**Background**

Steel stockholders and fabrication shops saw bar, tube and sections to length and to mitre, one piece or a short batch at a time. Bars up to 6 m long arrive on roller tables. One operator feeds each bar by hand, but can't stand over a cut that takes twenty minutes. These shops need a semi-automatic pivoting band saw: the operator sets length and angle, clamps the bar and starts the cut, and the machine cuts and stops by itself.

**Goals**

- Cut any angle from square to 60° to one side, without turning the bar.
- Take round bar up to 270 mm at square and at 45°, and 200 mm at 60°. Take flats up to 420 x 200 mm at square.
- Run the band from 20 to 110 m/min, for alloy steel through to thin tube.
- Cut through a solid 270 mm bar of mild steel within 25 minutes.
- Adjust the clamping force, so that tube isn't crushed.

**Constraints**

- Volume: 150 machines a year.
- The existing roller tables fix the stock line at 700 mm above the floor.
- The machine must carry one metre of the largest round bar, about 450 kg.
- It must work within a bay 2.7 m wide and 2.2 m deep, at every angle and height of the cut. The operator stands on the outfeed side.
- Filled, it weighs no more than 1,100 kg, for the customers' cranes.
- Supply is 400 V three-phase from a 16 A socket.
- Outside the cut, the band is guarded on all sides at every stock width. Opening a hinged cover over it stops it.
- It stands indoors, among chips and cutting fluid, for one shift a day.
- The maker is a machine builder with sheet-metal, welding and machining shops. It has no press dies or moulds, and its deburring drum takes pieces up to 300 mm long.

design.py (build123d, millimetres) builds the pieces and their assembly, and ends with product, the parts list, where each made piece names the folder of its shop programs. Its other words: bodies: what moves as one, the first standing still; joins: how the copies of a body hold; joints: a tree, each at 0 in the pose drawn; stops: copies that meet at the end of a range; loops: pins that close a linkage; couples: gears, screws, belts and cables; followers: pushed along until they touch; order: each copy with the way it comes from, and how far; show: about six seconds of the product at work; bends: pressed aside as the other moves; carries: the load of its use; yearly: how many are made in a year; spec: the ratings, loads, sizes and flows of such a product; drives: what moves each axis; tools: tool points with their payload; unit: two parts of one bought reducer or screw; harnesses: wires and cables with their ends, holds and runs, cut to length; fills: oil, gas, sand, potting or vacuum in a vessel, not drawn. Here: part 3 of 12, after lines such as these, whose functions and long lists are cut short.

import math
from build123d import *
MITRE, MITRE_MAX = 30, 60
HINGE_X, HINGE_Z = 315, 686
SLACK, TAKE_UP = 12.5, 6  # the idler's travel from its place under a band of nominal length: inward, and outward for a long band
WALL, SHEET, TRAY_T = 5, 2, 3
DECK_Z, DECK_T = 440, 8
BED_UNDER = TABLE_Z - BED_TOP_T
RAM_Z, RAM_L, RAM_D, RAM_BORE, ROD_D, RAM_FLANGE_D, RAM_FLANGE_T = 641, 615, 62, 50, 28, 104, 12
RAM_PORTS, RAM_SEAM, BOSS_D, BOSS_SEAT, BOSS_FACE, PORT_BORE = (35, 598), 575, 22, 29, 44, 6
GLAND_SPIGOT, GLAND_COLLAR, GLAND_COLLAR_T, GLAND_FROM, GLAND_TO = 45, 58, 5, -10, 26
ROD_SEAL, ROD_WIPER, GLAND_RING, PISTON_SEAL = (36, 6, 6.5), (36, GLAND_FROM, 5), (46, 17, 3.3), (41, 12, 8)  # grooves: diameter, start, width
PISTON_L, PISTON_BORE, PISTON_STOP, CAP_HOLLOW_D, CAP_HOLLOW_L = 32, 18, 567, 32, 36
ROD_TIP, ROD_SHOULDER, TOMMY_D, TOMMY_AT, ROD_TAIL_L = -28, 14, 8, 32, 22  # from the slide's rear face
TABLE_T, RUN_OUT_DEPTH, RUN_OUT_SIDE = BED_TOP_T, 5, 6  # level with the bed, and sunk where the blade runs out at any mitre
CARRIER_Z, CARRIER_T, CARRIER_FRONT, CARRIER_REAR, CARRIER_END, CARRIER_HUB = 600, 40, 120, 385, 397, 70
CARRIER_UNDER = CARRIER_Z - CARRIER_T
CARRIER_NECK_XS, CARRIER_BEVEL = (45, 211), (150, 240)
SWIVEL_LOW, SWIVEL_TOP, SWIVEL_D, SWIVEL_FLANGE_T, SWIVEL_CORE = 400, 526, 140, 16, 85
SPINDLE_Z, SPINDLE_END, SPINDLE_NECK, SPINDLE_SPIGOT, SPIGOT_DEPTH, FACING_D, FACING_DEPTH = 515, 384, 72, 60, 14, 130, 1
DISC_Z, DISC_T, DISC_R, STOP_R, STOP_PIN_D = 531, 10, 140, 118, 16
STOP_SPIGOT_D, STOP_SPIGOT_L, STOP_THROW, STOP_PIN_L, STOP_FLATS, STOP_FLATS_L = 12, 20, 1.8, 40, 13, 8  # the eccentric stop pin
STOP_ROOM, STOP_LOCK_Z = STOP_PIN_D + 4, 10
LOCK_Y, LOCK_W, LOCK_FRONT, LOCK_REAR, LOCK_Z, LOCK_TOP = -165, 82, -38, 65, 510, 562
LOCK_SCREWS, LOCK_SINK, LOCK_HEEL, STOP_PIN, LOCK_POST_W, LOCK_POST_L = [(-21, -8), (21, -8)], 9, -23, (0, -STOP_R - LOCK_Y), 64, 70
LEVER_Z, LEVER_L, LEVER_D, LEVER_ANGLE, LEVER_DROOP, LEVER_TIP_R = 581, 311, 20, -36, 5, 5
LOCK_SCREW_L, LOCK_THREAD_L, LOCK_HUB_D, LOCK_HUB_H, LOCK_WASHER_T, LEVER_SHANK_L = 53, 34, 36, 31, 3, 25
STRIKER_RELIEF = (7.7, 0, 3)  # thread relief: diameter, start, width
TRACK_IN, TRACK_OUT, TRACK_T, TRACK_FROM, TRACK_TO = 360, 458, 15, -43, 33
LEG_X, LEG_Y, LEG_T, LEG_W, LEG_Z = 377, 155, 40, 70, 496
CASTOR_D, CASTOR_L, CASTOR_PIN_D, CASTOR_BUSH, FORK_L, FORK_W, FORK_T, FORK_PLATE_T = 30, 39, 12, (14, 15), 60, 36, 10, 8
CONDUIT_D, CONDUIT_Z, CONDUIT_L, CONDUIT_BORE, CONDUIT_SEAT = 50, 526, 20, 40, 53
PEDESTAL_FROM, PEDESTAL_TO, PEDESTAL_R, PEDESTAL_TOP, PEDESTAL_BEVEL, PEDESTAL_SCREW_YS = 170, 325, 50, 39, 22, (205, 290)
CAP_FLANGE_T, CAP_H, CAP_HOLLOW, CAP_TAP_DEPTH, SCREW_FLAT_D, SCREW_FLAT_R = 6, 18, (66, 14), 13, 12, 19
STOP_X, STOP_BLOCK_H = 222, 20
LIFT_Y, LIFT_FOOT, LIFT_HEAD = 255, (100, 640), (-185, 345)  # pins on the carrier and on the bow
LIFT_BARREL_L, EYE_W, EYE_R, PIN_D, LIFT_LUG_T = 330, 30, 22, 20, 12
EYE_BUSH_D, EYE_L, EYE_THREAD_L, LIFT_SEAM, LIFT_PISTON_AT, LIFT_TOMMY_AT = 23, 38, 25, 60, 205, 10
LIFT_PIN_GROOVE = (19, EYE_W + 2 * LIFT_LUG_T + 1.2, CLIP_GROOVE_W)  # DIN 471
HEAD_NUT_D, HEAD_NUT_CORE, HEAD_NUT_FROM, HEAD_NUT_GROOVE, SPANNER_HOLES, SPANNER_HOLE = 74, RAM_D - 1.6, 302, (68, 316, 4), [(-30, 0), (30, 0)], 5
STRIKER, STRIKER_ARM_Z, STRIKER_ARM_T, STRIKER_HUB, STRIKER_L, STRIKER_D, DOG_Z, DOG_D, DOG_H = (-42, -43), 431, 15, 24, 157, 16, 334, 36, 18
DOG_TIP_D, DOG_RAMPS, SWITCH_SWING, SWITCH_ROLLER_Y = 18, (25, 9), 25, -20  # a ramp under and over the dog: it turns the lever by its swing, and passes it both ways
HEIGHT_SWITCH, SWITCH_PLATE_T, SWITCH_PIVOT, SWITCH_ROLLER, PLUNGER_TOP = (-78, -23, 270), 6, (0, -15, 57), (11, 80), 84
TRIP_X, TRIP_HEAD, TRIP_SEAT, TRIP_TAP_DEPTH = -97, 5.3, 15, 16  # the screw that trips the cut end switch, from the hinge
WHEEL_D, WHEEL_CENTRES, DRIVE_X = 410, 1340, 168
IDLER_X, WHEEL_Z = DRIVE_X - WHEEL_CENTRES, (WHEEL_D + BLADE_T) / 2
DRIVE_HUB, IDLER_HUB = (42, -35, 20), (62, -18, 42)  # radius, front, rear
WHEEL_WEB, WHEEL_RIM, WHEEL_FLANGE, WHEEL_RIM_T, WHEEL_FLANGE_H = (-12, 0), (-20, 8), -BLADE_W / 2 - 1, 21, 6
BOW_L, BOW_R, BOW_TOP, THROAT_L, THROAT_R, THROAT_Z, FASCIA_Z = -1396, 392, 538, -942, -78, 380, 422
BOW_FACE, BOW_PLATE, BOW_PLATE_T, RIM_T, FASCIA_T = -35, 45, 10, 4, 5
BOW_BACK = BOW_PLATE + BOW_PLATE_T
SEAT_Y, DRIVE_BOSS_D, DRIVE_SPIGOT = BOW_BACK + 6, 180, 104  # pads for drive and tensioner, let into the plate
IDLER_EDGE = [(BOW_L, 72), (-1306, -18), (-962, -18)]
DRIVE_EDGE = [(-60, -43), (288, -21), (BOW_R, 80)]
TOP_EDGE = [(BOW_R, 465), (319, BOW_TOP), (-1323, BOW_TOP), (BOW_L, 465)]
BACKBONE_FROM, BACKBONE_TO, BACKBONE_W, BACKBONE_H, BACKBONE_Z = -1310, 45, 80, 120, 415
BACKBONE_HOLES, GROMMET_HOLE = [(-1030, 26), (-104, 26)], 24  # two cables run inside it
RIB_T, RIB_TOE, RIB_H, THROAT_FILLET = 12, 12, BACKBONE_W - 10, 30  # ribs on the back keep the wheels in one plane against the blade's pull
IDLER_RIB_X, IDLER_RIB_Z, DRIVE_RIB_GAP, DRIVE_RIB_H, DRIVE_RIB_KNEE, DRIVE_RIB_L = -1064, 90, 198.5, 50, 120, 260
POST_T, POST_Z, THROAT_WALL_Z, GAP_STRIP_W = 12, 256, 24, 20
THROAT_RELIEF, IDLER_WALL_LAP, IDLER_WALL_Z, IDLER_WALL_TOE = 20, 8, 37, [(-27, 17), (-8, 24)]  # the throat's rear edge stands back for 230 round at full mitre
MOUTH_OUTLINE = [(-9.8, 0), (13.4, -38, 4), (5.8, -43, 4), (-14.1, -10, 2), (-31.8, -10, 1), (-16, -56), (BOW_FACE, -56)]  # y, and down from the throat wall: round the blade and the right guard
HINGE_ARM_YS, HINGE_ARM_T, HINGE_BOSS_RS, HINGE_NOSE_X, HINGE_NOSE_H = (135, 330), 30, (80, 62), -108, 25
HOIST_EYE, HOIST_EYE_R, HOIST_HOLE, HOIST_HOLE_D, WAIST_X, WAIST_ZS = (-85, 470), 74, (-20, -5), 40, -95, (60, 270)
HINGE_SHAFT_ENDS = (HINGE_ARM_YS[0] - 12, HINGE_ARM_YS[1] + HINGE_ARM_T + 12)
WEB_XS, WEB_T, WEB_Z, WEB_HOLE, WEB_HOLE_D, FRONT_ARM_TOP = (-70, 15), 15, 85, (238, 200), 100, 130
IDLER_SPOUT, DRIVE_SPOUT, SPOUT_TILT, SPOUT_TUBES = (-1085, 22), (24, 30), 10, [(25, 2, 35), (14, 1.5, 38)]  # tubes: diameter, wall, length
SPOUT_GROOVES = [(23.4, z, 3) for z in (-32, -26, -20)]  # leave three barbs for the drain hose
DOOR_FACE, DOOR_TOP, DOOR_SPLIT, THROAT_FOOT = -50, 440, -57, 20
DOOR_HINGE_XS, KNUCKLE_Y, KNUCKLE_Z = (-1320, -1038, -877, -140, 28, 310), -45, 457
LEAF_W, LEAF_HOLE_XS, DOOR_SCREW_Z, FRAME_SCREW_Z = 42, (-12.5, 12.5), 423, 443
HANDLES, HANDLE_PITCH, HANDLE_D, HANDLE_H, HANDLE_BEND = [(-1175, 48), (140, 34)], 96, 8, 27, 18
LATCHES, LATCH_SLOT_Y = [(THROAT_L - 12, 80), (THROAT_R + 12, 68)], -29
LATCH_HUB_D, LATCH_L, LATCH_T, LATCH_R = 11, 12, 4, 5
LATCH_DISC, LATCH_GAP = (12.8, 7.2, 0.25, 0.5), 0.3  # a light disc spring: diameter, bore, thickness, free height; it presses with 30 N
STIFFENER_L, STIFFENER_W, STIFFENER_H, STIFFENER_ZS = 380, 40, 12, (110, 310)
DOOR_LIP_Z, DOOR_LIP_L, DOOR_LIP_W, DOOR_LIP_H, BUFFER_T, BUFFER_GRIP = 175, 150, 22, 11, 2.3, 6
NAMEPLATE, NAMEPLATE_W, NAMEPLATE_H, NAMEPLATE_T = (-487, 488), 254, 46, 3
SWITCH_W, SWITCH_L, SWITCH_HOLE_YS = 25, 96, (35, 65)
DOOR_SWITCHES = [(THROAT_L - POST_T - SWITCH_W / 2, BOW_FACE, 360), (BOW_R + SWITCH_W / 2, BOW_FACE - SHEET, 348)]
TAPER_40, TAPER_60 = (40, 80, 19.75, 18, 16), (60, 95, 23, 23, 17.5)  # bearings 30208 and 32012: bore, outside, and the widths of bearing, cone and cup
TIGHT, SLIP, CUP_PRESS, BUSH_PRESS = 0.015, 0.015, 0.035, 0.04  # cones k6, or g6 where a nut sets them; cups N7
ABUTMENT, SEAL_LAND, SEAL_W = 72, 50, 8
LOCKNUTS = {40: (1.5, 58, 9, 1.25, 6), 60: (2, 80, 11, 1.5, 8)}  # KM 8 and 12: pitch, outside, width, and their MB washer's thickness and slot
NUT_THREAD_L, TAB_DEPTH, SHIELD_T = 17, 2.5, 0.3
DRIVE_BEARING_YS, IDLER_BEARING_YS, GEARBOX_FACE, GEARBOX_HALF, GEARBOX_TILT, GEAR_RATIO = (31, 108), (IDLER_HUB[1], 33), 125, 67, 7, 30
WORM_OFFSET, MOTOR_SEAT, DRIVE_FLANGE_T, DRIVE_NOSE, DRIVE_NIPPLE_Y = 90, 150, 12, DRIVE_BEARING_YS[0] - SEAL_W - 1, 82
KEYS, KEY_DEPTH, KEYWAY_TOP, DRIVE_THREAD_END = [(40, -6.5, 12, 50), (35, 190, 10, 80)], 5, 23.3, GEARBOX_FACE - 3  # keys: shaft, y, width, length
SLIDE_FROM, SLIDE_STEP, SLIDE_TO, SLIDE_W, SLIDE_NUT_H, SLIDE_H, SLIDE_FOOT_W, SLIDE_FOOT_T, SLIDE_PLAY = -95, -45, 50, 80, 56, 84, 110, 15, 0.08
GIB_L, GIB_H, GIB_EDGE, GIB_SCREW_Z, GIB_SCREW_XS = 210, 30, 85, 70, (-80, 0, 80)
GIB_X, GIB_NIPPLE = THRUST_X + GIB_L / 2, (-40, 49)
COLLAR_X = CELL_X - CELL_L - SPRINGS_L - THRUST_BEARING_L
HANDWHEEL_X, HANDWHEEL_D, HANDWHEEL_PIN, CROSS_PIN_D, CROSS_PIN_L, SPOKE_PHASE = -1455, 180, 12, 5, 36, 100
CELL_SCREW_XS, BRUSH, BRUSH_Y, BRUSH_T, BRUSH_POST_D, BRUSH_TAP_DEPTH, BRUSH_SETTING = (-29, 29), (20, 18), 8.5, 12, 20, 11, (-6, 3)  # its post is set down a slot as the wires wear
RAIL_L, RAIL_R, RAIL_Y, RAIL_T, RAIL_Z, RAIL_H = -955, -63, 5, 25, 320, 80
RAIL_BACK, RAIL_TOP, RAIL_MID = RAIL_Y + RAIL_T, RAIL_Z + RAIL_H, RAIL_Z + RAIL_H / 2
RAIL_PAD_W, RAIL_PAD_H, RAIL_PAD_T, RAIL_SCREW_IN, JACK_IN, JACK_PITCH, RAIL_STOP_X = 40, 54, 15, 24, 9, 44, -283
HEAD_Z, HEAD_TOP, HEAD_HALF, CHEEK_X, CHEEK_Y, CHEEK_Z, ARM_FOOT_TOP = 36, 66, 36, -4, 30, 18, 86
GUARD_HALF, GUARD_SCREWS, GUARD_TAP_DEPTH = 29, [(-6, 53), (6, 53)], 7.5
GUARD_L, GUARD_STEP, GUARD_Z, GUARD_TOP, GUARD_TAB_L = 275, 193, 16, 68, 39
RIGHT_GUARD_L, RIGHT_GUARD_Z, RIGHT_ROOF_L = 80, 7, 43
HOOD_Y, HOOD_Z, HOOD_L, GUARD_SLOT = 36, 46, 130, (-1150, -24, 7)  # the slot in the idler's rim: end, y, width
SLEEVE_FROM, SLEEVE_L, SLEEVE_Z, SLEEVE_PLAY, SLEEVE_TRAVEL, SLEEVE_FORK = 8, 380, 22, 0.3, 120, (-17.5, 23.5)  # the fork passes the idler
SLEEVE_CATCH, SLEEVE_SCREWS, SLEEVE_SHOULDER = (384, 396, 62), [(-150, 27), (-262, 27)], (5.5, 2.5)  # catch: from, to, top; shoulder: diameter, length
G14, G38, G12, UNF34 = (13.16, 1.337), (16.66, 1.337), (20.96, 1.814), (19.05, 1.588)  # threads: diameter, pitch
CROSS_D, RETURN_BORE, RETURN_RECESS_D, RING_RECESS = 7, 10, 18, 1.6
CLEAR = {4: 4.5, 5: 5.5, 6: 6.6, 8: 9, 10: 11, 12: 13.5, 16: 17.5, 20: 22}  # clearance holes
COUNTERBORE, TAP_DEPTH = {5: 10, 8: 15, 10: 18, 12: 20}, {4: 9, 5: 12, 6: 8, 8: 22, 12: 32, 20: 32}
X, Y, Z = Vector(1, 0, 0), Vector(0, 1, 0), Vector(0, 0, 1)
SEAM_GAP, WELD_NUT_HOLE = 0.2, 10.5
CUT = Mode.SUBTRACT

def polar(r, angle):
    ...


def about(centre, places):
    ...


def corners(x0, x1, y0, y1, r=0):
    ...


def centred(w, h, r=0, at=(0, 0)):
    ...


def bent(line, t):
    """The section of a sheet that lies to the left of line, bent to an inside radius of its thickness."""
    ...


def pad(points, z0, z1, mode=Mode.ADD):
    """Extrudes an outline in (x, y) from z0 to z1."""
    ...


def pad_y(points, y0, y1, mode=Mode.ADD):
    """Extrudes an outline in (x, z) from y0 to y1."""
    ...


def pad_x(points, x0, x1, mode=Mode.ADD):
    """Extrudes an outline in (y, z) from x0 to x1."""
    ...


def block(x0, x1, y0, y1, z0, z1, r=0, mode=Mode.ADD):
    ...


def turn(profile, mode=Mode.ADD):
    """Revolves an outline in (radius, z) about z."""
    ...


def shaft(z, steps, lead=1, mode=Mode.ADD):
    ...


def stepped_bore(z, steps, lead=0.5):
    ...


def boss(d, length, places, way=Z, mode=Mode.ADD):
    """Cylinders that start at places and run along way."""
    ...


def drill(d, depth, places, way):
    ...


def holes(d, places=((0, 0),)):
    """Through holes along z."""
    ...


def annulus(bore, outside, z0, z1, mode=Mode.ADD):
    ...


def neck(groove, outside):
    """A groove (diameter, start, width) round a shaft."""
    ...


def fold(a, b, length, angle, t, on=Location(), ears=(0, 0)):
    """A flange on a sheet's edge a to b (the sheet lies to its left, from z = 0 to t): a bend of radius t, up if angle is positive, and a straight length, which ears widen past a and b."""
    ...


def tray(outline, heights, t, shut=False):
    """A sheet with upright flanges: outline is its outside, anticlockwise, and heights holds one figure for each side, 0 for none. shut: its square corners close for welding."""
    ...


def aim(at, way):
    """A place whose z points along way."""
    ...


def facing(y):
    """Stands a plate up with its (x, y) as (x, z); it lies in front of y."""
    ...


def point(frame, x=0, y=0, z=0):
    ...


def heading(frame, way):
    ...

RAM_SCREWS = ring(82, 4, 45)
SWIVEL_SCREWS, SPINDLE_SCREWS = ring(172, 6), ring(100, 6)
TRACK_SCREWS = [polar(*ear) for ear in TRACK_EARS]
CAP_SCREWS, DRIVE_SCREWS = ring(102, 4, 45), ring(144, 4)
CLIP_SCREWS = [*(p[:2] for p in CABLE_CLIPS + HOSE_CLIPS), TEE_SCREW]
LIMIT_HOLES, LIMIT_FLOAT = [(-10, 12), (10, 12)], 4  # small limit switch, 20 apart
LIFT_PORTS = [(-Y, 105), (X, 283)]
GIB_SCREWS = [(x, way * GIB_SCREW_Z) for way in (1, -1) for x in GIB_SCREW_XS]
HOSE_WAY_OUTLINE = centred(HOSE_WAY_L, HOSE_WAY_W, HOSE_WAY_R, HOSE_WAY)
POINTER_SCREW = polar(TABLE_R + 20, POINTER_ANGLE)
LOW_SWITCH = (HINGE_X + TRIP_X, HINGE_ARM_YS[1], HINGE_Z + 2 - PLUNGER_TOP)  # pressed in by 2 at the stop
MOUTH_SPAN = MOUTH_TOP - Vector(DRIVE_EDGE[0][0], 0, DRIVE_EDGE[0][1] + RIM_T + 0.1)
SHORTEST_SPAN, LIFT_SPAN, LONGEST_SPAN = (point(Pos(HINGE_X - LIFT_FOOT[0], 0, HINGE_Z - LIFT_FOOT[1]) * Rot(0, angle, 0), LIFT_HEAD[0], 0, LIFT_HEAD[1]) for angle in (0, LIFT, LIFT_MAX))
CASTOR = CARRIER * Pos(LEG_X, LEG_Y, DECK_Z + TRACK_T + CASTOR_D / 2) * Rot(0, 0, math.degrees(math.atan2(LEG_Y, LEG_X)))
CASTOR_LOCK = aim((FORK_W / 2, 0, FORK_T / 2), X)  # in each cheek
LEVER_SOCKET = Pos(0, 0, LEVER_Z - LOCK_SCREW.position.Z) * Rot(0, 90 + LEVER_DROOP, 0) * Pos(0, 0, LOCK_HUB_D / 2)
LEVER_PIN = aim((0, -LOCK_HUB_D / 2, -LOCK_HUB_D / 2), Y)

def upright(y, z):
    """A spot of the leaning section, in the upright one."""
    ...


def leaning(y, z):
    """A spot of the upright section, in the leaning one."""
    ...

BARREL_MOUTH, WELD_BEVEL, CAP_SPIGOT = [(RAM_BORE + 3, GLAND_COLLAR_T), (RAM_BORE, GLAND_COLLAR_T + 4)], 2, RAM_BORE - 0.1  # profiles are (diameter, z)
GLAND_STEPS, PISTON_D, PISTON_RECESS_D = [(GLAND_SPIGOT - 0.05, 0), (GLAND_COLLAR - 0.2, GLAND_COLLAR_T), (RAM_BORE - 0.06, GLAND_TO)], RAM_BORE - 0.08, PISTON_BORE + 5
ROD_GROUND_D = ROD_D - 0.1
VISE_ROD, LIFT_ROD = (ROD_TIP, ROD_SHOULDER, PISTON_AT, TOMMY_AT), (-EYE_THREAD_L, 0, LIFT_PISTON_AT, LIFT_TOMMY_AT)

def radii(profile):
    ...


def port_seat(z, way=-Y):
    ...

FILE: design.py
def rod_ends(tip, shoulder, piston):
    """Profile and thread relief of a rod's nose, M20 x 1.5, and of its heel, M16 x 1.5 for the piston's nut."""
    tail, end, seat = piston + PISTON_L - 4, piston + PISTON_L + ROD_TAIL_L, PISTON_BORE - 0.04
    return [([(17, tip), (20, tip + 1.5), (20, shoulder), (ROD_D - 3, shoulder), (ROD_GROUND_D, shoulder + 4)], (17.7, shoulder - 3, 3)),
            ([(13, end), (16, end - 1.5), (16, tail), (seat, tail), (seat, piston), (ROD_GROUND_D, piston)], (13.7, tail, 3))]


def piston_rod(tip, shoulder, piston, tommy_hole):
    (nose, nose_relief), (heel, heel_relief) = rod_ends(tip, shoulder, piston)
    turn([(0, tip), *radii(nose + heel[::-1]), (0, heel[0][1])])
    neck(nose_relief, ROD_D)
    neck(heel_relief, ROD_D)
    drill(TOMMY_D, ROD_D, [(0, ROD_D / 2, tommy_hole)], -Y)


def make_vise_barrel():
    """Honed tube, with a lead-in for the seals and a bevel for the cap's weld."""
    r = RAM_D / 2
    with BuildPart() as barrel:
        turn([*radii(BARREL_MOUTH), (RAM_BORE / 2, RAM_SEAM), (r - WELD_BEVEL, RAM_SEAM), (r, RAM_SEAM - WELD_BEVEL), (r, GLAND_COLLAR_T)])
        port_seat(RAM_PORTS[0])
    return barrel.part


def make_barrel_flange():
    with BuildPart() as flange:
        shaft(0, [(RAM_FLANGE_D, RAM_FLANGE_T)])
        holes(GLAND_COLLAR)
        drill(RAM_D + SEAM_GAP, RAM_FLANGE_T, [(0, 0, GLAND_COLLAR_T)], Z)
        holes(CLEAR[8], RAM_SCREWS)
    return flange.part


def make_barrel_cap():
    """Its spigot stops the piston; the hollow takes the piston's nut."""
    r, spigot, bevel = RAM_D / 2, CAP_SPIGOT / 2, WELD_BEVEL
    with BuildPart() as cap:
        turn([(0, PISTON_STOP), (spigot - 1, PISTON_STOP), (spigot, PISTON_STOP + 1), (spigot, RAM_SEAM), (r - bevel, RAM_SEAM), (r, RAM_SEAM + bevel),
              (r, RAM_L - bevel), (r - bevel, RAM_L), (0, RAM_L)])
        drill(CAP_HOLLOW_D, CAP_HOLLOW_L, [(0, 0, PISTON_STOP)], Z)
        port_seat(RAM_PORTS[1])
    return cap.part


def make_port_boss():
    with BuildPart() as port:
        shaft(BOSS_SEAT - BOSS_FACE, [(BOSS_D - SEAM_GAP, 0)], 0.5)
        holes(G14[0])  # G1/4 port
    return port.part


def make_rod_gland():
    """Guides the rod and centres the cylinder in the bed; its collar is clamped between barrel and bed."""
    with BuildPart() as gland:
        shaft(GLAND_FROM, GLAND_STEPS)
        holes(ROD_D)
        for d, z, wide in (ROD_SEAL, ROD_WIPER):
            drill(d, wide, [(0, 0, z)], Z)
        neck(GLAND_RING, RAM_BORE)
    return gland.part


def make_piston():
    with BuildPart() as piston:
        shaft(0, [(PISTON_D, PISTON_L)])
        neck(PISTON_SEAL, RAM_BORE)
        holes(PISTON_BORE)
        drill(PISTON_RECESS_D, RING_RECESS, [(0, 0, 0)], Z)
    return piston.part


def make_vise_rod():
    with BuildPart() as rod:
        piston_rod(*VISE_ROD)
    return rod.part


# ======== Lift cylinder, 50/28 x 121, with the vise's gland, piston and seals; z runs up from the lower pin
LIFT_GLAND_Z = LIFT_BARREL_L + GLAND_FROM
LIFT_MOUTH = [(d, LIFT_GLAND_Z - z) for d, z in BARREL_MOUTH]
STOP_TUBE_L = round(LIFT_GLAND_Z - GLAND_TO + EYE_L + LIFT_PISTON_AT - LONGEST_SPAN.length, 1)


def make_lift_barrel():
    """Honed tube, threaded M62 x 1.5 for the head nut."""
    r, top = RAM_D / 2, LIFT_MOUTH[0][1]
    with BuildPart() as barrel:
        turn([*radii(LIFT_MOUTH), (RAM_BORE / 2, LIFT_SEAM), (r - WELD_BEVEL, LIFT_SEAM), (r, LIFT_SEAM + WELD_BEVEL), (r, top - 1), (r - 1, top)])
        for way, z in LIFT_PORTS:
            port_seat(z, way)
    return barrel.part


def make_lift_cap():
    r, stem, spigot, bevel, top = RAM_D / 2, EYE_W / 2 - 1, CAP_SPIGOT / 2, WELD_BEVEL, LIFT_SEAM + 8
    with BuildPart() as cap:
        turn([(0, EYE_R), (stem - 5, EYE_R), (stem, EYE_R + 3), (stem, EYE_R + 6), (r, EYE_R + 18), (r, LIFT_SEAM - bevel), (r - bevel, LIFT_SEAM),
              (spigot, LIFT_SEAM), (spigot, top - 1), (spigot - 1, top), (0, top)])
    return cap.part


def make_foot_eye():
    with BuildPart() as eye:
        shaft(0, [(2 * EYE_R, EYE_W)])
        stepped_bore(0, [(EYE_BUSH_D - BUSH_PRESS, EYE_W)])
    return eye.part


def make_head_nut():
    """Draws the gland's collar onto the barrel's end; a pin spanner turns it."""
    with BuildPart() as nut:
        shaft(HEAD_NUT_FROM, [(HEAD_NUT_D, LIFT_BARREL_L)])
        neck(HEAD_NUT_GROOVE, HEAD_NUT_D)
        stepped_bore(HEAD_NUT_FROM, [(RAM_D, LIFT_MOUTH[0][1] + 1), (HEAD_NUT_CORE, LIFT_GLAND_Z), (GLAND_SPIGOT, LIFT_BARREL_L)])
        drill(SPANNER_HOLE, SPANNER_HOLE, [(*p, LIFT_BARREL_L) for p in SPANNER_HOLES], -Z)
    return nut.part


def make_stop_tube():
    """Ends the lift before the piston's seal reaches the upper port."""
    with BuildPart() as tube:
        annulus(ROD_D + 0.2, 38, 0, STOP_TUBE_L)
    return tube.part


def make_lift_rod():
    with BuildPart() as rod:
        piston_rod(*LIFT_ROD)
    return rod.part


# ======== Swivel
SWIVEL_STEPS, SWIVEL_NIPPLE = [(SWIVEL_D, 0), (200, SWIVEL_FLANGE_T), (SWIVEL_D - 14, SWIVEL_TOP - DECK_Z)], aim((0, SWIVEL_D / 2 - 7, 45), Y)


def tab_slot(d, end, way):
    """In a shaft's thread, for the tab of an MB washer."""
    wide = LOCKNUTS[d][-1]
    pad_x(centred(wide, 2 * NUT_THREAD_L + wide, wide / 2, (0, end + way)), d / 2 - TAB_DEPTH, d / 2 + 1, CUT)


def make_swivel_housing():
    low, (_, cup, wide, *_) = SWIVEL_LOW - DECK_Z, TAPER_60
    with BuildPart() as housing:
        shaft(low, SWIVEL_STEPS)
        stepped_bore(low, [(cup - CUP_PRESS, low + wide), (SWIVEL_CORE, SPINDLE_Z - wide - DECK_Z), (cup - CUP_PRESS, SWIVEL_TOP - DECK_Z)])  # housing seat 32012
        holes(CLEAR[8], SWIVEL_SCREWS)
        drill(6, TAP_DEPTH[6], [SWIVEL_NIPPLE.position], -Y)
        drill(5, SWIVEL_D / 2, [SWIVEL_NIPPLE.position], -Y)
    return housing.part


def make_swivel_spindle():
    d, _, wide, *_ = TAPER_60
    low, top = SPINDLE_END - SPINDLE_Z, CARRIER_UNDER - SPINDLE_Z
    with BuildPart() as spindle:
        shaft(low, [(d - SLIP, -wide - 2), (d + TIGHT, 0), (SPINDLE_NECK, DISC_Z + DISC_T - SPINDLE_Z), (FACING_D - 5, top + FACING_DEPTH), (SPINDLE_SPIGOT - 0.03, top + SPIGOT_DEPTH - 2)], 1.5)
        holes(CLEAR[10], SPINDLE_SCREWS)
        tab_slot(d, low, 1)
    return spindle.part


def make_lock_disc():
    """The flat ends of its slot stop the mitre at 0 and 60 degrees."""
    with BuildPart() as disc:
        boss(2 * DISC_R, DISC_T, [(0, 0, 0)])
        with BuildSketch() as slot:
            Polygon((0, 0), polar(2 * DISC_R, -90), polar(2 * DISC_R, MITRE_MAX - 90), align=None)
            offset(amount=STOP_PIN_D / 2)
            Circle(STOP_R + STOP_ROOM / 2, mode=Mode.INTERSECT)
            Circle(STOP_R - STOP_ROOM / 2, mode=CUT)
            fillet(slot.vertices(), 4)
        extrude(amount=DISC_T, mode=CUT)
        holes(SPINDLE_NECK + 0.3)
        holes(10, SPINDLE_SCREWS)
    return disc.part


def make_mitre_stop_pin():
    """Turned by its flats on an eccentric spigot, it moves both stops by up to 0.9 degree to square the cut; a set screw locks it."""
    with BuildPart() as pin:
        shaft(-STOP_SPIGOT_L, [(STOP_SPIGOT_D - 2 * SLIP, 1)], 0.5)
        boss(STOP_PIN_D, STOP_PIN_L, [(STOP_THROW, 0, 0)])
        for way in (-1, 1):
            pad(centred(2 * STOP_PIN_D, 4, 0, (0, way * (STOP_FLATS / 2 + 2))), STOP_PIN_L - STOP_FLATS_L, STOP_PIN_L, CUT)
    return pin.part


def make_lower_lock_jaw():
    face = DISC_Z - LOCK_Z
    with BuildPart() as jaw:
        block(-LOCK_W / 2, LOCK_W / 2, LOCK_FRONT, LOCK_REAR, 0, face)
        block(-LOCK_W / 2, LOCK_W / 2, LOCK_FRONT, LOCK_HEEL, face, face + DISC_T / 2)
        holes(16)
        holes(STOP_SPIGOT_D, [STOP_PIN])
        drill(8, LOCK_W / 2, [(*STOP_PIN, STOP_LOCK_Z)], X)
        holes(CLEAR[8], LOCK_SCREWS)
        drill(COUNTERBORE[8], LOCK_SINK, [(*p, face) for p in LOCK_SCREWS], -Z)
    return jaw.part


def make_upper_lock_jaw():
    with BuildPart() as jaw:
        block(-LOCK_W / 2, LOCK_W / 2, LOCK_FRONT, LOCK_REAR, 0, LOCK_TOP - DISC_Z - DISC_T)
        block(-LOCK_W / 2, LOCK_W / 2, LOCK_FRONT, LOCK_HEEL, -DISC_T / 2, 0)
        holes(CLEAR[16])
        holes(STOP_ROOM, [STOP_PIN])
    return jaw.part


def make_lock_screw():
    """The washer under its hub is ground to suit, so that the lever locks at its angle."""
    deep, tip = LEVER_SHANK_L + 1, 0.3 * LEVER_D
    with BuildPart() as screw:
        shaft(-LOCK_SCREW_L, [(16, 0), (LOCK_HUB_D, LOCK_HUB_H)], 1.5)
        drill(LEVER_D, LOCK_HUB_D, [point(LEVER_SOCKET, 0, 0, -deep)], heading(LEVER_SOCKET, Z))
        with Locations(LEVER_SOCKET * Pos(0, 0, -deep - tip / 2)):
            Cone(0, LEVER_D / 2, tip, mode=CUT)
        drill(CROSS_PIN_D, LOCK_HUB_D, [point(LEVER_SOCKET * LEVER_PIN)], Y)
    return screw.part


def make_lock_lever():
    """Goes into the hub at its full size, and is pinned there."""
    r, end = (LEVER_D - SLIDE_PLAY) / 2, -LEVER_SHANK_L
    with BuildPart() as lever:
        turn([(0, end), (r - 1, end), (r, end + 1), (r, LEVER_L, LEVER_TIP_R), (0, LEVER_L)])
        drill(CROSS_PIN_D, LOCK_HUB_D, [LEVER_PIN.position], Y)
    return lever.part


def make_track():
    """It is shimmed until the castor bears at every mitre; drawn without its shims"""
    with BuildPart() as track:
        with BuildSketch() as plan:
            Circle(TRACK_OUT)
            Circle(TRACK_IN, mode=CUT)
            Polygon((0, 0), polar(2 * TRACK_OUT, TRACK_FROM), polar(2 * TRACK_OUT, TRACK_TO), align=None, mode=Mode.INTERSECT)
            fillet(plan.vertices(), 12)
            with Locations(*TRACK_SCREWS):
                Circle(22)
        extrude(amount=TRACK_T)
        holes(CLEAR[8], TRACK_SCREWS)
    return track.part

def make_carrier():
    with BuildPart() as carrier:
        pad([(-CARRIER_HUB, -CARRIER_HUB, 65), (CARRIER_NECK_XS[0], -CARRIER_HUB, 50), (CARRIER_NECK_XS[1], CARRIER_FRONT, 10), (CARRIER_END, CARRIER_FRONT),
             (CARRIER_END, CARRIER_REAR, 15), (CARRIER_BEVEL[0], CARRIER_REAR, 30), (-CARRIER_HUB, CARRIER_BEVEL[1], 30)], 0, CARRIER_T)
        drill(FACING_D, FACING_DEPTH, [(0, 0, 0)], Z)
        drill(SPINDLE_SPIGOT, SPIGOT_DEPTH, [(0, 0, 0)], Z)
        pad(HOSE_WAY_OUTLINE, 0, CARRIER_T, CUT)
        holes(CLEAR[10], SPINDLE_SCREWS)
        drill(COUNTERBORE[10], CLEAR[10], [(*p, CARRIER_T) for p in SPINDLE_SCREWS], -Z)
        drill(6, CAP_TAP_DEPTH, [(*POINTER_SCREW, CARRIER_T)], -Z)
    return carrier.part


def make_pedestal():
    side = [(PEDESTAL_R, CARRIER_Z - HINGE_Z), (PEDESTAL_R, PEDESTAL_TOP - PEDESTAL_BEVEL), (PEDESTAL_R - PEDESTAL_BEVEL, PEDESTAL_TOP)]
    with BuildPart() as pedestal:
        pad(side + [(-x, y) for x, y in side[::-1]], 0, PEDESTAL_TO - PEDESTAL_FROM)
        holes(TAPER_40[0])
        drill(10, PEDESTAL_TOP, [(0, PEDESTAL_TOP, PEDESTAL_TO - y) for y in PEDESTAL_SCREW_YS], -Y)
    return pedestal.part


def make_carrier_leg():
    with BuildPart() as leg:
        block(-LEG_W / 2, LEG_W / 2, LEG_Z - CONDUIT_Z, CARRIER_UNDER - CONDUIT_Z, 0, LEG_T)
        holes(CONDUIT_D + SEAM_GAP)
        drill(6, LEG_W / 2, [(0, 0, LEG_T / 2)], X)
    return leg.part


def make_fork_plate():
    with BuildPart() as plate:
        pad(centred(FORK_L, FORK_W), 0, FORK_PLATE_T)
    return plate.part


def make_fork_cheek():
    half, top = FORK_W / 2, LEG_Z - FORK_PLATE_T - CASTOR.position.Z
    with BuildPart() as cheek:
        pad([(-half, top), (-half, -12, 15), (half, -12, 15), (half, top)], 0, FORK_T)
        holes(CASTOR_PIN_D)
        drill(4, FORK_W / 2, [CASTOR_LOCK.position], -X)
    return cheek.part


def make_castor():
    with BuildPart() as castor:
        shaft(-CASTOR_L / 2, [(CASTOR_D, CASTOR_L / 2)])
        holes(CASTOR_BUSH[0] - BUSH_PRESS)
    return castor.part


def make_stop_block():
    with BuildPart() as stop:
        block(-18, 18, -20, 20, 0, STOP_BLOCK_H)
        holes(12)
    return stop.part


def make_switch_post():
    """The cut end switch is set roughly in its slots; the trip screw then makes it switch just before the bow meets its stop."""
    with BuildPart() as post:
        block(-18, 18, CARRIER_Z - LOW_SWITCH[2], 40, 0, SWITCH_PLATE_T)
        for place in LIMIT_HOLES:
            pad(centred(CLEAR[4], CLEAR[4] + LIMIT_FLOAT, CLEAR[4] / 2, place), 0, SWITCH_PLATE_T, CUT)
    return post.part


def make_mitre_pointer():
    high = BED_UNDER + TABLE_T - CARRIER_Z
    with BuildPart() as pointer:
        pad_y(bent([(0, high), (0, 0), (30, 0)], SHEET), -9, 9)
        for way in (-1, 1):
            pad_x([(way, high), (9 * way, high), (9 * way, high - 20)], 0, SHEET, CUT)
        holes(CLEAR[6], [(19, 0)])
    return pointer.part


def make_foot_lug():
    with BuildPart() as lug:
        pad([(-35, CARRIER_Z - LIFT_FOOT[1]), (35, CARRIER_Z - LIFT_FOOT[1]), (EYE_R, EYE_R, 18), (-EYE_R, EYE_R, 18)], 0, LIFT_LUG_T)
        holes(PIN_D)
    return lug.part


def make_head_lug():
    reach = WEB_XS[0] - LIFT_HEAD[0]
    with BuildPart() as lug:
        pad([(-EYE_R, -EYE_R, 18), (40, -EYE_R), (reach, -60), (reach, EYE_R), (-EYE_R, EYE_R, 18)], 0, LIFT_LUG_T)
        holes(PIN_D)
    return lug.part


def make_cylinder_pin():
    with BuildPart() as pin:
        shaft(-4, [(26, 0), (PIN_D - 0.04, LIFT_PIN_GROOVE[1] + 6)])
        neck(LIFT_PIN_GROOVE, PIN_D)
    return pin.part


def make_hinge_shaft():
    """M40 x 1.5 at both ends; the pedestal's set screws stand on its flats."""
    d, (front, rear) = TAPER_40[0], HINGE_SHAFT_ENDS
    with BuildPart() as axle:
        shaft(front, [(d - SLIP, rear)], 1.5)
        tab_slot(d, front, 1)
        tab_slot(d, rear, -1)
        drill(SCREW_FLAT_D, d, [(SCREW_FLAT_R, 0, y) for y in PEDESTAL_SCREW_YS], X)
    return axle.part


def make_bearing_cap():
    with BuildPart() as cap:
        shaft(0, [(120, CAP_FLANGE_T), (80, CAP_H)])
        drill(*CAP_HOLLOW, [(0, 0, 0)], Z)
        holes(6)
        holes(CLEAR[6], CAP_SCREWS)
    return cap.part


def make_switch_bracket():
    x, y, z = HEIGHT_SWITCH
    root = -round(math.sqrt((RAM_D / 2) ** 2 - (y + SWITCH_PLATE_T) ** 2))
    with BuildPart() as bracket:
        pad([(root, z + 11), (root, z + 25), (x + 17, z + 60, 5), (x - 17, z + 60, 3), (x - 17, z, 3), (x + 17, z, 5)], 0, SWITCH_PLATE_T)
        holes(CLEAR[4], about((x, z), LIMIT_HOLES))
    return bracket.part


def make_striker_arm():
    """Its tip is no wider than the bar, and passes the switch's roller."""
    reach, r, tip = math.hypot(*STRIKER), STRIKER_HUB, STRIKER_D / 2
    flank = [(-r, r, 18), (15, r, 20), (38, tip, 10), (reach + tip, tip, tip)]
    with BuildPart() as arm:
        pad([*((x, -y, radius) for x, y, radius in flank), *flank[::-1]], 0, STRIKER_ARM_T)
        holes(ROD_D + 0.2)
        holes(10, [(reach, 0)])
        drill(6, r, [(-r, 0, STRIKER_ARM_T / 2)], X)
    return arm.part


def make_striker_bar():
    with BuildPart() as bar:
        shaft(-STRIKER_L, [(STRIKER_D - SLIDE_PLAY, 0), (10, STRIKER_ARM_T)])
        neck(STRIKER_RELIEF, STRIKER_D)
    return bar.part


def make_height_dog():
    (under, over), bore, tip, r = DOG_RAMPS, STRIKER_D / 2, DOG_TIP_D / 2, DOG_D / 2
    with BuildPart() as dog:
        turn([(bore, -under), (tip, -under), (r, 0), (r, DOG_H), (tip, DOG_H + over), (bore, DOG_H + over)])
        drill(6, r, [(0, 0, DOG_H / 2)], -Y)
    return dog.part


# ======== Bow frame
def make_bow_plate():
    with BuildPart() as plate:
        pad([*IDLER_EDGE, (THROAT_L - THROAT_RELIEF, POST_Z, 15), (THROAT_L, POST_Z), (THROAT_L, THROAT_Z, THROAT_FILLET),
             (THROAT_R, THROAT_Z, THROAT_FILLET), (THROAT_R, 0), *DRIVE_EDGE, *TOP_EDGE], 0, BOW_PLATE_T)
        pad(centred(GIB_L + SEAM_GAP, 2 * GIB_EDGE + SEAM_GAP, 5, (GIB_X, WHEEL_Z)), 0, BOW_PLATE_T, CUT)
        holes(DRIVE_BOSS_D + SEAM_GAP, [(DRIVE_X, WHEEL_Z)])
        pad(centred(CLEAR[8], CLEAR[8] + BRUSH_SETTING[1] - BRUSH_SETTING[0], CLEAR[8] / 2, (BRUSH[0], BRUSH[1] + sum(BRUSH_SETTING) / 2)), 0, BOW_PLATE_T, CUT)
        holes(18, [DOOR_SWITCHES[0][::2]])  # the interlock's plug
        holes(5, CLIP_SCREWS)
    return plate.part


def make_drive_boss():
    with BuildPart() as seat:
        annulus(DRIVE_SPIGOT, DRIVE_BOSS_D, BOW_PLATE, SEAT_Y)
        drill(10, SEAT_Y, [(*p, 0) for p in DRIVE_SCREWS], Z)
    return seat.part


def make_slide_bed():
    """The end of its slot stops the axle when the blade is slack."""
    x, r = IDLER_X - GIB_X, SEAL_LAND / 2
    with BuildPart() as bed:
        pad(centred(GIB_L, 2 * GIB_EDGE, 5), BOW_PLATE - SEAT_Y, 0)
        block(x - r - TAKE_UP, x + r + SLACK, -r - 2, r + 2, BOW_PLATE - SEAT_Y, 0, r + 2, CUT)
        holes(10, GIB_SCREWS)
    return bed.part


def make_brush_post():
    with BuildPart() as post:
        shaft(BRUSH_Y + BRUSH_T, [(BRUSH_POST_D, BOW_PLATE)], 0.5)
        holes(6)
        drill(8, BRUSH_TAP_DEPTH, [(0, 0, BOW_PLATE)], -Z)
    return post.part


def make_top_rim():
    with BuildPart() as rim:
        pad_y(bent([(BOW_R, FASCIA_Z), *TOP_EDGE, (BOW_L, FASCIA_Z)], RIM_T), BOW_FACE + FASCIA_T, BOW_PLATE)
    return rim.part


def make_idler_rim():
    end, y, wide = GUARD_SLOT
    with BuildPart() as rim:
        pad_y(bent([(BOW_L, FASCIA_Z), *IDLER_EDGE], RIM_T), BOW_FACE, BOW_PLATE)
        drill(21, RIM_T, [(*IDLER_SPOUT, IDLER_EDGE[1][1])], Z)
        block(end, THROAT_L, y - wide / 2, y + wide / 2, IDLER_EDGE[1][1], 0, wide / 2, CUT)  # the left guard's lower edge runs in it
    return rim.part


def drive_spout_seat():
    """Where the spout stands on the drive housing's sloping floor."""
    (x0, z0), (x1, z1) = DRIVE_EDGE[:2]
    return Pos(*DRIVE_SPOUT, z0 + (z1 - z0) * (DRIVE_SPOUT[0] - x0) / (x1 - x0)) * Rot(0, -math.degrees(math.atan2(z1 - z0, x1 - x0)), 0)


def make_drive_rim():
    _, y, z = DOOR_SWITCHES[1]
    with BuildPart() as rim:
        pad_y(bent([*DRIVE_EDGE, (BOW_R, FASCIA_Z)], RIM_T), BOW_FACE, BOW_PLATE)
        drill(11, RIM_T, [drive_spout_seat().position], heading(drive_spout_seat(), Z))
        drill(4, RIM_T, [(BOW_R, y + v, z) for v in SWITCH_HOLE_YS], -X)
    return rim.part


def latch_slot(x, z):
    block(x, x + RIM_T, LATCH_SLOT_Y - 2.5, LATCH_SLOT_Y + 3.5, z - 14, z + 14, mode=CUT)


def make_idler_wall():
    """Its flange reaches back to the bow plate, which lets the work pass at full mitre; its lower edge holds the guard sleeve's catch."""
    with BuildPart() as wall:
        pad(bent([(THROAT_L, BOW_FACE), (THROAT_L, BOW_PLATE), (THROAT_L - THROAT_RELIEF - IDLER_WALL_LAP, BOW_PLATE)], RIM_T), IDLER_WALL_Z, POST_Z)
        pad_x([(BOW_FACE, IDLER_WALL_Z), *IDLER_WALL_TOE, (IDLER_WALL_TOE[-1][0], IDLER_WALL_Z)], THROAT_L - RIM_T, THROAT_L)
        latch_slot(THROAT_L - RIM_T, LATCHES[0][1])
    return wall.part


def make_throat_wall():
    with BuildPart() as wall:
        block(THROAT_R, THROAT_R + RIM_T, BOW_FACE, BOW_PLATE, THROAT_WALL_Z, POST_Z)
        latch_slot(THROAT_R, LATCHES[1][1])
    return wall.part


def make_mouth_plate():
    """Shuts the drive housing under its throat wall, but for a slot of 9 by which the blade runs in and is taken out."""
    with BuildPart() as plate:
        pad([(BOW_FACE, -MOUTH_SPAN.length), (BOW_PLATE, -MOUTH_SPAN.length), (BOW_PLATE, 0), *MOUTH_OUTLINE], 0, RIM_T)
    return plate.part


def make_gap_strip():
    """Lies behind the gap between the right rail post and the drive door."""
    with BuildPart() as strip:
        block(0, GAP_STRIP_W, POST_Z, THROAT_Z, 0, RIM_T)
    return strip.part


def make_blade_channel():
    with BuildPart() as floor:
        block(THROAT_L - POST_T, THROAT_R + POST_T, DOOR_FACE + 4, BOW_PLATE, 0, RIM_T)
    return floor.part


def make_fascia():
    with BuildPart() as fascia:
        pad([(BOW_L, FASCIA_Z), (BOW_R, FASCIA_Z), *TOP_EDGE], 0, FASCIA_T)
        holes(5, [(x + u, FRAME_SCREW_Z) for x in DOOR_HINGE_XS for u in LEAF_HOLE_XS])
    return fascia.part


def make_nameplate():
    with BuildPart() as plate:
        pad(centred(NAMEPLATE_W, NAMEPLATE_H, 2), 0, NAMEPLATE_T)
    return plate.part


def make_backbone():
    with BuildPart() as tube:
        pad_x(corners(0, BACKBONE_W, 0, BACKBONE_H, 10), BACKBONE_FROM, BACKBONE_TO)
        pad_x(corners(WALL, BACKBONE_W - WALL, WALL, BACKBONE_H - WALL, 5), BACKBONE_FROM, BACKBONE_TO, CUT)
        drill(GROMMET_HOLE, WALL, [(*p, 0) for p in BACKBONE_HOLES], Z)
    return tube.part


def make_backbone_cap():
    with BuildPart() as cap:
        block(0, BACKBONE_W, 0, BACKBONE_H, 0, RIM_T, 10)
        holes(6, [(BACKBONE_W / 2, 2 * WALL)])
    return cap.part


def upright_rib(low, toe):
    """Grows from its toe to the backbone's underside."""
    pad([(0, low), (toe, low), (RIB_H, BACKBONE_Z), (0, BACKBONE_Z)], 0, RIB_T)


def make_idler_rib():
    with BuildPart() as rib:
        upright_rib(IDLER_RIB_Z, RIB_TOE)
    return rib.part


def make_thrust_rib():
    with BuildPart() as rib:
        upright_rib(WHEEL_Z + GIB_EDGE, GIB_H)
    return rib.part


def make_drive_rib():
    """Runs from the hinge's web past the drive's boss; the lower one bears on the front hinge arm."""
    with BuildPart() as rib:
        pad([(0, 0), (DRIVE_RIB_L, 0), (DRIVE_RIB_L, RIB_TOE), (DRIVE_RIB_KNEE, DRIVE_RIB_H), (0, DRIVE_RIB_H)], -RIB_T / 2, RIB_T / 2)
    return rib.part


def make_rail_post():
    seat = RAIL_BACK + RAIL_PAD_T
    _, y, z = DOOR_SWITCHES[0]
    with BuildPart() as post:
        pad([(BOW_PLATE, POST_Z), (BOW_PLATE, THROAT_Z), (DOOR_FACE + 4, THROAT_Z), leaning(seat, RAIL_TOP), leaning(seat, RAIL_Z), (DOOR_FACE, POST_Z)], 0, POST_T)
        holes(4, [(y + v, z) for v in SWITCH_HOLE_YS])
    return post.part


def make_rail_pad():
    with BuildPart() as seat:
        block(-RAIL_SCREW_IN, RAIL_PAD_W - RAIL_SCREW_IN, -RAIL_PAD_H / 2, RAIL_PAD_H / 2, 0, RAIL_PAD_T)
        holes(12)
    return seat.part


def hinge_arm(boss_r, outline, nose_z=0):
    """A round boss for a 30208 bearing, with a nose that meets the stop or the switch, and the arm above it. The seat opens to z = 0."""
    _, cup, wide, *_ = TAPER_40
    boss(2 * boss_r, HINGE_ARM_T, [(0, 0, 0)])
    pad([(HINGE_NOSE_X, nose_z + HINGE_NOSE_H), (HINGE_NOSE_X, nose_z), (0, nose_z), *outline], 0, HINGE_ARM_T)
    holes(ABUTMENT)
    drill(cup - CUP_PRESS, wide, [(0, 0, 0)], Z)
    drill(6, CAP_TAP_DEPTH, [(*p, 0) for p in CAP_SCREWS], Z)


def make_front_hinge_arm():
    with BuildPart() as arm:
        hinge_arm(HINGE_BOSS_RS[0], [polar(HINGE_BOSS_RS[0], 20), (WEB_XS[1] + WEB_T + 8, FRONT_ARM_TOP), (WEB_XS[0] - 8, FRONT_ARM_TOP)])
        mirror(about=Plane.XY, mode=Mode.REPLACE)
    return arm.part


def make_rear_hinge_arm():
    """Its top is the bow's lifting eye."""
    r, (low, high) = HOIST_EYE_R, WAIST_ZS
    with BuildPart() as arm:
        boss(2 * r, HINGE_ARM_T, [(*HOIST_EYE, 0)])
        hinge_arm(HINGE_BOSS_RS[1], [polar(HINGE_BOSS_RS[1], 10), *about(HOIST_EYE, [polar(r, 10), polar(r, 200)]), (WAIST_X, high, 100), (WAIST_X, low + TRIP_SEAT, 30)], TRIP_SEAT)
        drill(8, TRIP_TAP_DEPTH, [(TRIP_X, TRIP_SEAT, HINGE_ARM_T / 2)], Y)
        holes(HOIST_HOLE_D, about(HOIST_EYE, [HOIST_HOLE]))
    return arm.part


def make_hinge_web():
    low, (front, rear) = WEB_Z, HINGE_ARM_YS
    back = BOW_BACK + BACKBONE_W
    top = upright(back, BACKBONE_Z + BACKBONE_H - 20)
    with BuildPart() as web:
        pad([upright(BOW_BACK, low), (front - 25, low), (front - 5, FRONT_ARM_TOP), (front + HINGE_ARM_T, FRONT_ARM_TOP), (front + HINGE_ARM_T, low), (rear, low), (rear, top[1]), top,
             upright(back, BACKBONE_Z), upright(BOW_BACK, BACKBONE_Z)], 0, WEB_T)
        holes(WEB_HOLE_D, [WEB_HOLE])
    return web.part


def make_idler_spout():
    d, wall, length = SPOUT_TUBES[0]
    with BuildPart() as spout:
        annulus(d - 2 * wall, d, -length, d)
        for groove in SPOUT_GROOVES:
            neck(groove, d + 1)
        split(bisect_by=Plane.XY.rotated((0, SPOUT_TILT, 0)), keep=Keep.BOTTOM)
    return spout.part


def make_drive_spout():
    d, wall, length = SPOUT_TUBES[1]
    with BuildPart() as spout:
        annulus(d - 2 * wall, d, -length - d, 0)
        split(bisect_by=Plane(origin=(0, 0, -length), z_dir=(-1, 0, 1)))
    return spout.part


# ======== Doors and guards
def door_holes(hinge_xs, handle, latch):
    holes(CLEAR[5], [(x + u, -DOOR_SCREW_Z) for x in hinge_xs for u in LEAF_HOLE_XS])
    holes(CLEAR[4], [(handle[0] + u * HANDLE_PITCH / 2, -handle[1]) for u in (-1, 1)])
    holes(6.2, [(latch[0], -latch[1])])


def make_idler_door():
    """Covers the idler and the blade's upper run. It lies on its face, so its y runs down the bow."""
    deep, notch = BOW_FACE - DOOR_FACE, RAIL_L - 2
    outline = [(BOW_L, DOOR_TOP), (DOOR_SPLIT - 1, DOOR_TOP), (DOOR_SPLIT - 1, THROAT_Z + 3), (notch, THROAT_Z + 3), (notch, POST_Z - 3), (THROAT_L, POST_Z - 3), (THROAT_L, THROAT_FOOT), *IDLER_EDGE[::-1]]
    with BuildPart() as door:
        tray([(x, -z) for x, z in outline], [deep - 3.5, 0, 0, 0, 0, 0, 0, deep, deep, deep], SHEET)
        door_holes(DOOR_HINGE_XS[:4], HANDLES[0], LATCHES[0])
    return door.part


def make_drive_door():
    deep = BOW_FACE - DOOR_FACE
    outline = [(DOOR_SPLIT + 1, DOOR_TOP), (BOW_R, DOOR_TOP), *DRIVE_EDGE[::-1], (THROAT_R - 2, 0), (THROAT_R - 2, POST_Z - 3), (DOOR_SPLIT + 1, POST_Z - 3)]
    with BuildPart() as door:
        tray([(x, -z) for x, z in outline], [deep - 3.5, deep, deep, deep, 0, 0, 0, 0], SHEET)
        door_holes(DOOR_HINGE_XS[4:], HANDLES[1], LATCHES[1])
    return door.part


def make_door_stiffener():
    half = STIFFENER_W / 2
    with BuildPart() as channel:
        pad_x(bent([(-half, STIFFENER_H), (-half, 0), (half, 0), (half, STIFFENER_H)], SHEET), -STIFFENER_L / 2, STIFFENER_L / 2)
    return channel.part


def make_door_lip():
    """Stiffens a door's free edge, and shuts the gap between it and the throat wall."""
    with BuildPart() as lip:
        pad_y(bent([(-SHEET / 2, DOOR_LIP_H), (-SHEET / 2, 0), (DOOR_LIP_W - SHEET / 2, 0)], SHEET), -DOOR_LIP_L / 2, DOOR_LIP_L / 2)
    return lip.part


def make_switch_tab():
    with BuildPart() as tab:
        block(-38, 11, -13, 13, 0, SHEET, 2)
        holes(CLEAR[4], [(0, -7), (0, 7)])
    return tab.part


def make_latch_cam():
    top, r = LATCH_SLOT_Y - DOOR_FACE - SHEET + LATCH_T / 2, LATCH_HUB_D / 2 + 1
    with BuildPart() as cam:
        boss(LATCH_HUB_D, top - LATCH_GAP, [(0, 0, LATCH_GAP)])
        block(-r, LATCH_L, -r, r, top - LATCH_T, top, LATCH_R)
        holes(6)
    return cam.part


def make_left_guard():
    """Its tab is screwed to the guide head's end, at x = 0; its nose slides into the idler's housing."""
    end, tab_z = -2 * SHEET, HOOD_Z - SHEET
    with BuildPart() as guard:
        pad_y([(end, tab_z), (end, GUARD_TOP), (-GUARD_L, GUARD_TOP, 3), (-GUARD_L, GUARD_Z + 16, 3), (-GUARD_STEP - 9, GUARD_Z + 5), (-GUARD_STEP, GUARD_Z),
               (end - 15, GUARD_Z, 2), (end - SHEET, HEAD_Z), (end - SHEET, tab_z)], -GUARD_HALF, SHEET - GUARD_HALF)
        fold((end, tab_z), (end, GUARD_TOP), GUARD_TAB_L, -90, SHEET, facing(SHEET - GUARD_HALF))
        drill(CLEAR[5], SHEET, [(0, *p) for p in GUARD_SCREWS], -X)
    return guard.part


def make_guard_hood():
    """Covers the blade's back and far side. The roof stops short of the idler; the skirt passes behind it."""
    end = -3 * SHEET
    with BuildPart() as hood:
        pad_x(bent([(SHEET - GUARD_HALF, GUARD_TOP - 2), (SHEET - GUARD_HALF, HOOD_Z - SHEET), (HOOD_Y - SHEET, HOOD_Z - SHEET), (HOOD_Y - SHEET, GUARD_Z)], SHEET), -HOOD_L, end)
        pad_y([(-HOOD_L, GUARD_Z), (-HOOD_L, HOOD_Z + end), (-GUARD_L, HOOD_Z + end, 3), (-GUARD_L, GUARD_Z, 3)], HOOD_Y - SHEET, HOOD_Y)
        drill(4.2, SHEET, [(x, HOOD_Y, z) for x, z in SLEEVE_SCREWS], -Y)
    return hood.part


def make_guard_sleeve():
    """Telescopes out of the left guard: its catch stays in the idler's housing, so the blade is covered wherever the guide stands."""
    front, rear, top = SHEET + SLEEVE_PLAY - GUARD_HALF, HOOD_Y - SHEET - SLEEVE_PLAY, HOOD_Z - SHEET - SLEEVE_PLAY
    (catch, nose, tip), ((first, z), (last, _)), r = SLEEVE_CATCH, SLEEVE_SCREWS, (SLEEVE_SHOULDER[0] + SEAM_GAP) / 2
    with BuildPart() as sleeve:
        pad_x(bent([(rear, GUARD_Z), (rear, top), (front, top), (front, SLEEVE_Z)], SHEET), -SLEEVE_L, -SLEEVE_FROM)
        block(-nose, -HOOD_L, *SLEEVE_FORK, top - SHEET, top, 5, CUT)
        pad_y([(-SLEEVE_L, GUARD_Z), (-SLEEVE_L, top - 3 * SHEET), (-catch, top - 3 * SHEET), (-catch, tip, 1), (-nose, tip, 5), (-nose, GUARD_Z, 5)], rear - SHEET, rear)
        pad_y([(-SLEEVE_L, SLEEVE_Z), (5 - SLEEVE_L, SLEEVE_Z), (-SLEEVE_L, SLEEVE_Z + 5)], front, front + SHEET, CUT)
        pad_y(corners(last - r, first + SLEEVE_TRAVEL + r, z - r, z + r, r), rear - SHEET, rear, CUT)
    return sleeve.part


def make_right_guard():
    """A roof over the blade, a face to each side of it, and a tab that is screwed to the guide head's end, at x = 0."""
    top, start, half, roof = HEAD_TOP - SHEET, 3 * SHEET, GUARD_HALF - 2 * SHEET, Pos(0, 0, HEAD_TOP)
    with BuildPart() as guard:
        block(2 * SHEET, RIGHT_ROOF_L, -half, half, HEAD_TOP, HEAD_TOP + SHEET)
        fold((2 * SHEET, half - SHEET), (2 * SHEET, SHEET - half), 18, -90, SHEET, roof)
        for way, length in ((-1, RIGHT_GUARD_L), (1, RIGHT_ROOF_L)):
            fold(*[(RIGHT_ROOF_L, way * half), (start, way * half)][::way], SHEET, -90, SHEET, roof)
            pad_y([(start, HEAD_Z), (start, top), (length, top, 3 * (way < 0)), (length, RIGHT_GUARD_Z, 3), (start + 10, RIGHT_GUARD_Z, 2)], *sorted((way * GUARD_HALF, way * (GUARD_HALF - SHEET))))
        drill(CLEAR[5], SHEET, [(0, *p) for p in GUARD_SCREWS], X)
    return guard.part


# ======== Wheels, drive and tension
DRIVE_STEPS = [(DRIVE_SPIGOT - 0.04, SEAT_Y), (170, SEAT_Y + DRIVE_FLANGE_T), (DRIVE_SPIGOT, GEARBOX_FACE - DRIVE_FLANGE_T), (160, GEARBOX_FACE)]
DRIVE_NIPPLE = Rot(0, 0, 22.5) * aim((DRIVE_SPIGOT / 2, 0, DRIVE_NIPPLE_Y), X)
WHEEL_TREAD = [(WHEEL_D / 2 + WHEEL_FLANGE_H, WHEEL_RIM[0]), (WHEEL_D / 2 + WHEEL_FLANGE_H, WHEEL_FLANGE), (WHEEL_D / 2, WHEEL_FLANGE), (WHEEL_D / 2, WHEEL_RIM[1])]
SCREW_TIP, SCREW_THREAD_L, SCREW_HUB = COLLAR_X - IDLER_X - SLIDE_FROM - 50, 57, COLLAR_X - HANDWHEEL_X
DRIVE_BORE = [(KEYS[0][0], DRIVE_HUB[2])]
IDLER_BORE = [(TAPER_40[1] - CUP_PRESS, IDLER_BEARING_YS[0] + TAPER_40[2]), (ABUTMENT, IDLER_BEARING_YS[1] - TAPER_40[2]), (TAPER_40[1] - CUP_PRESS, IDLER_HUB[2])]  # housing seat 30208
DRAFT = math.tan(math.radians(2))
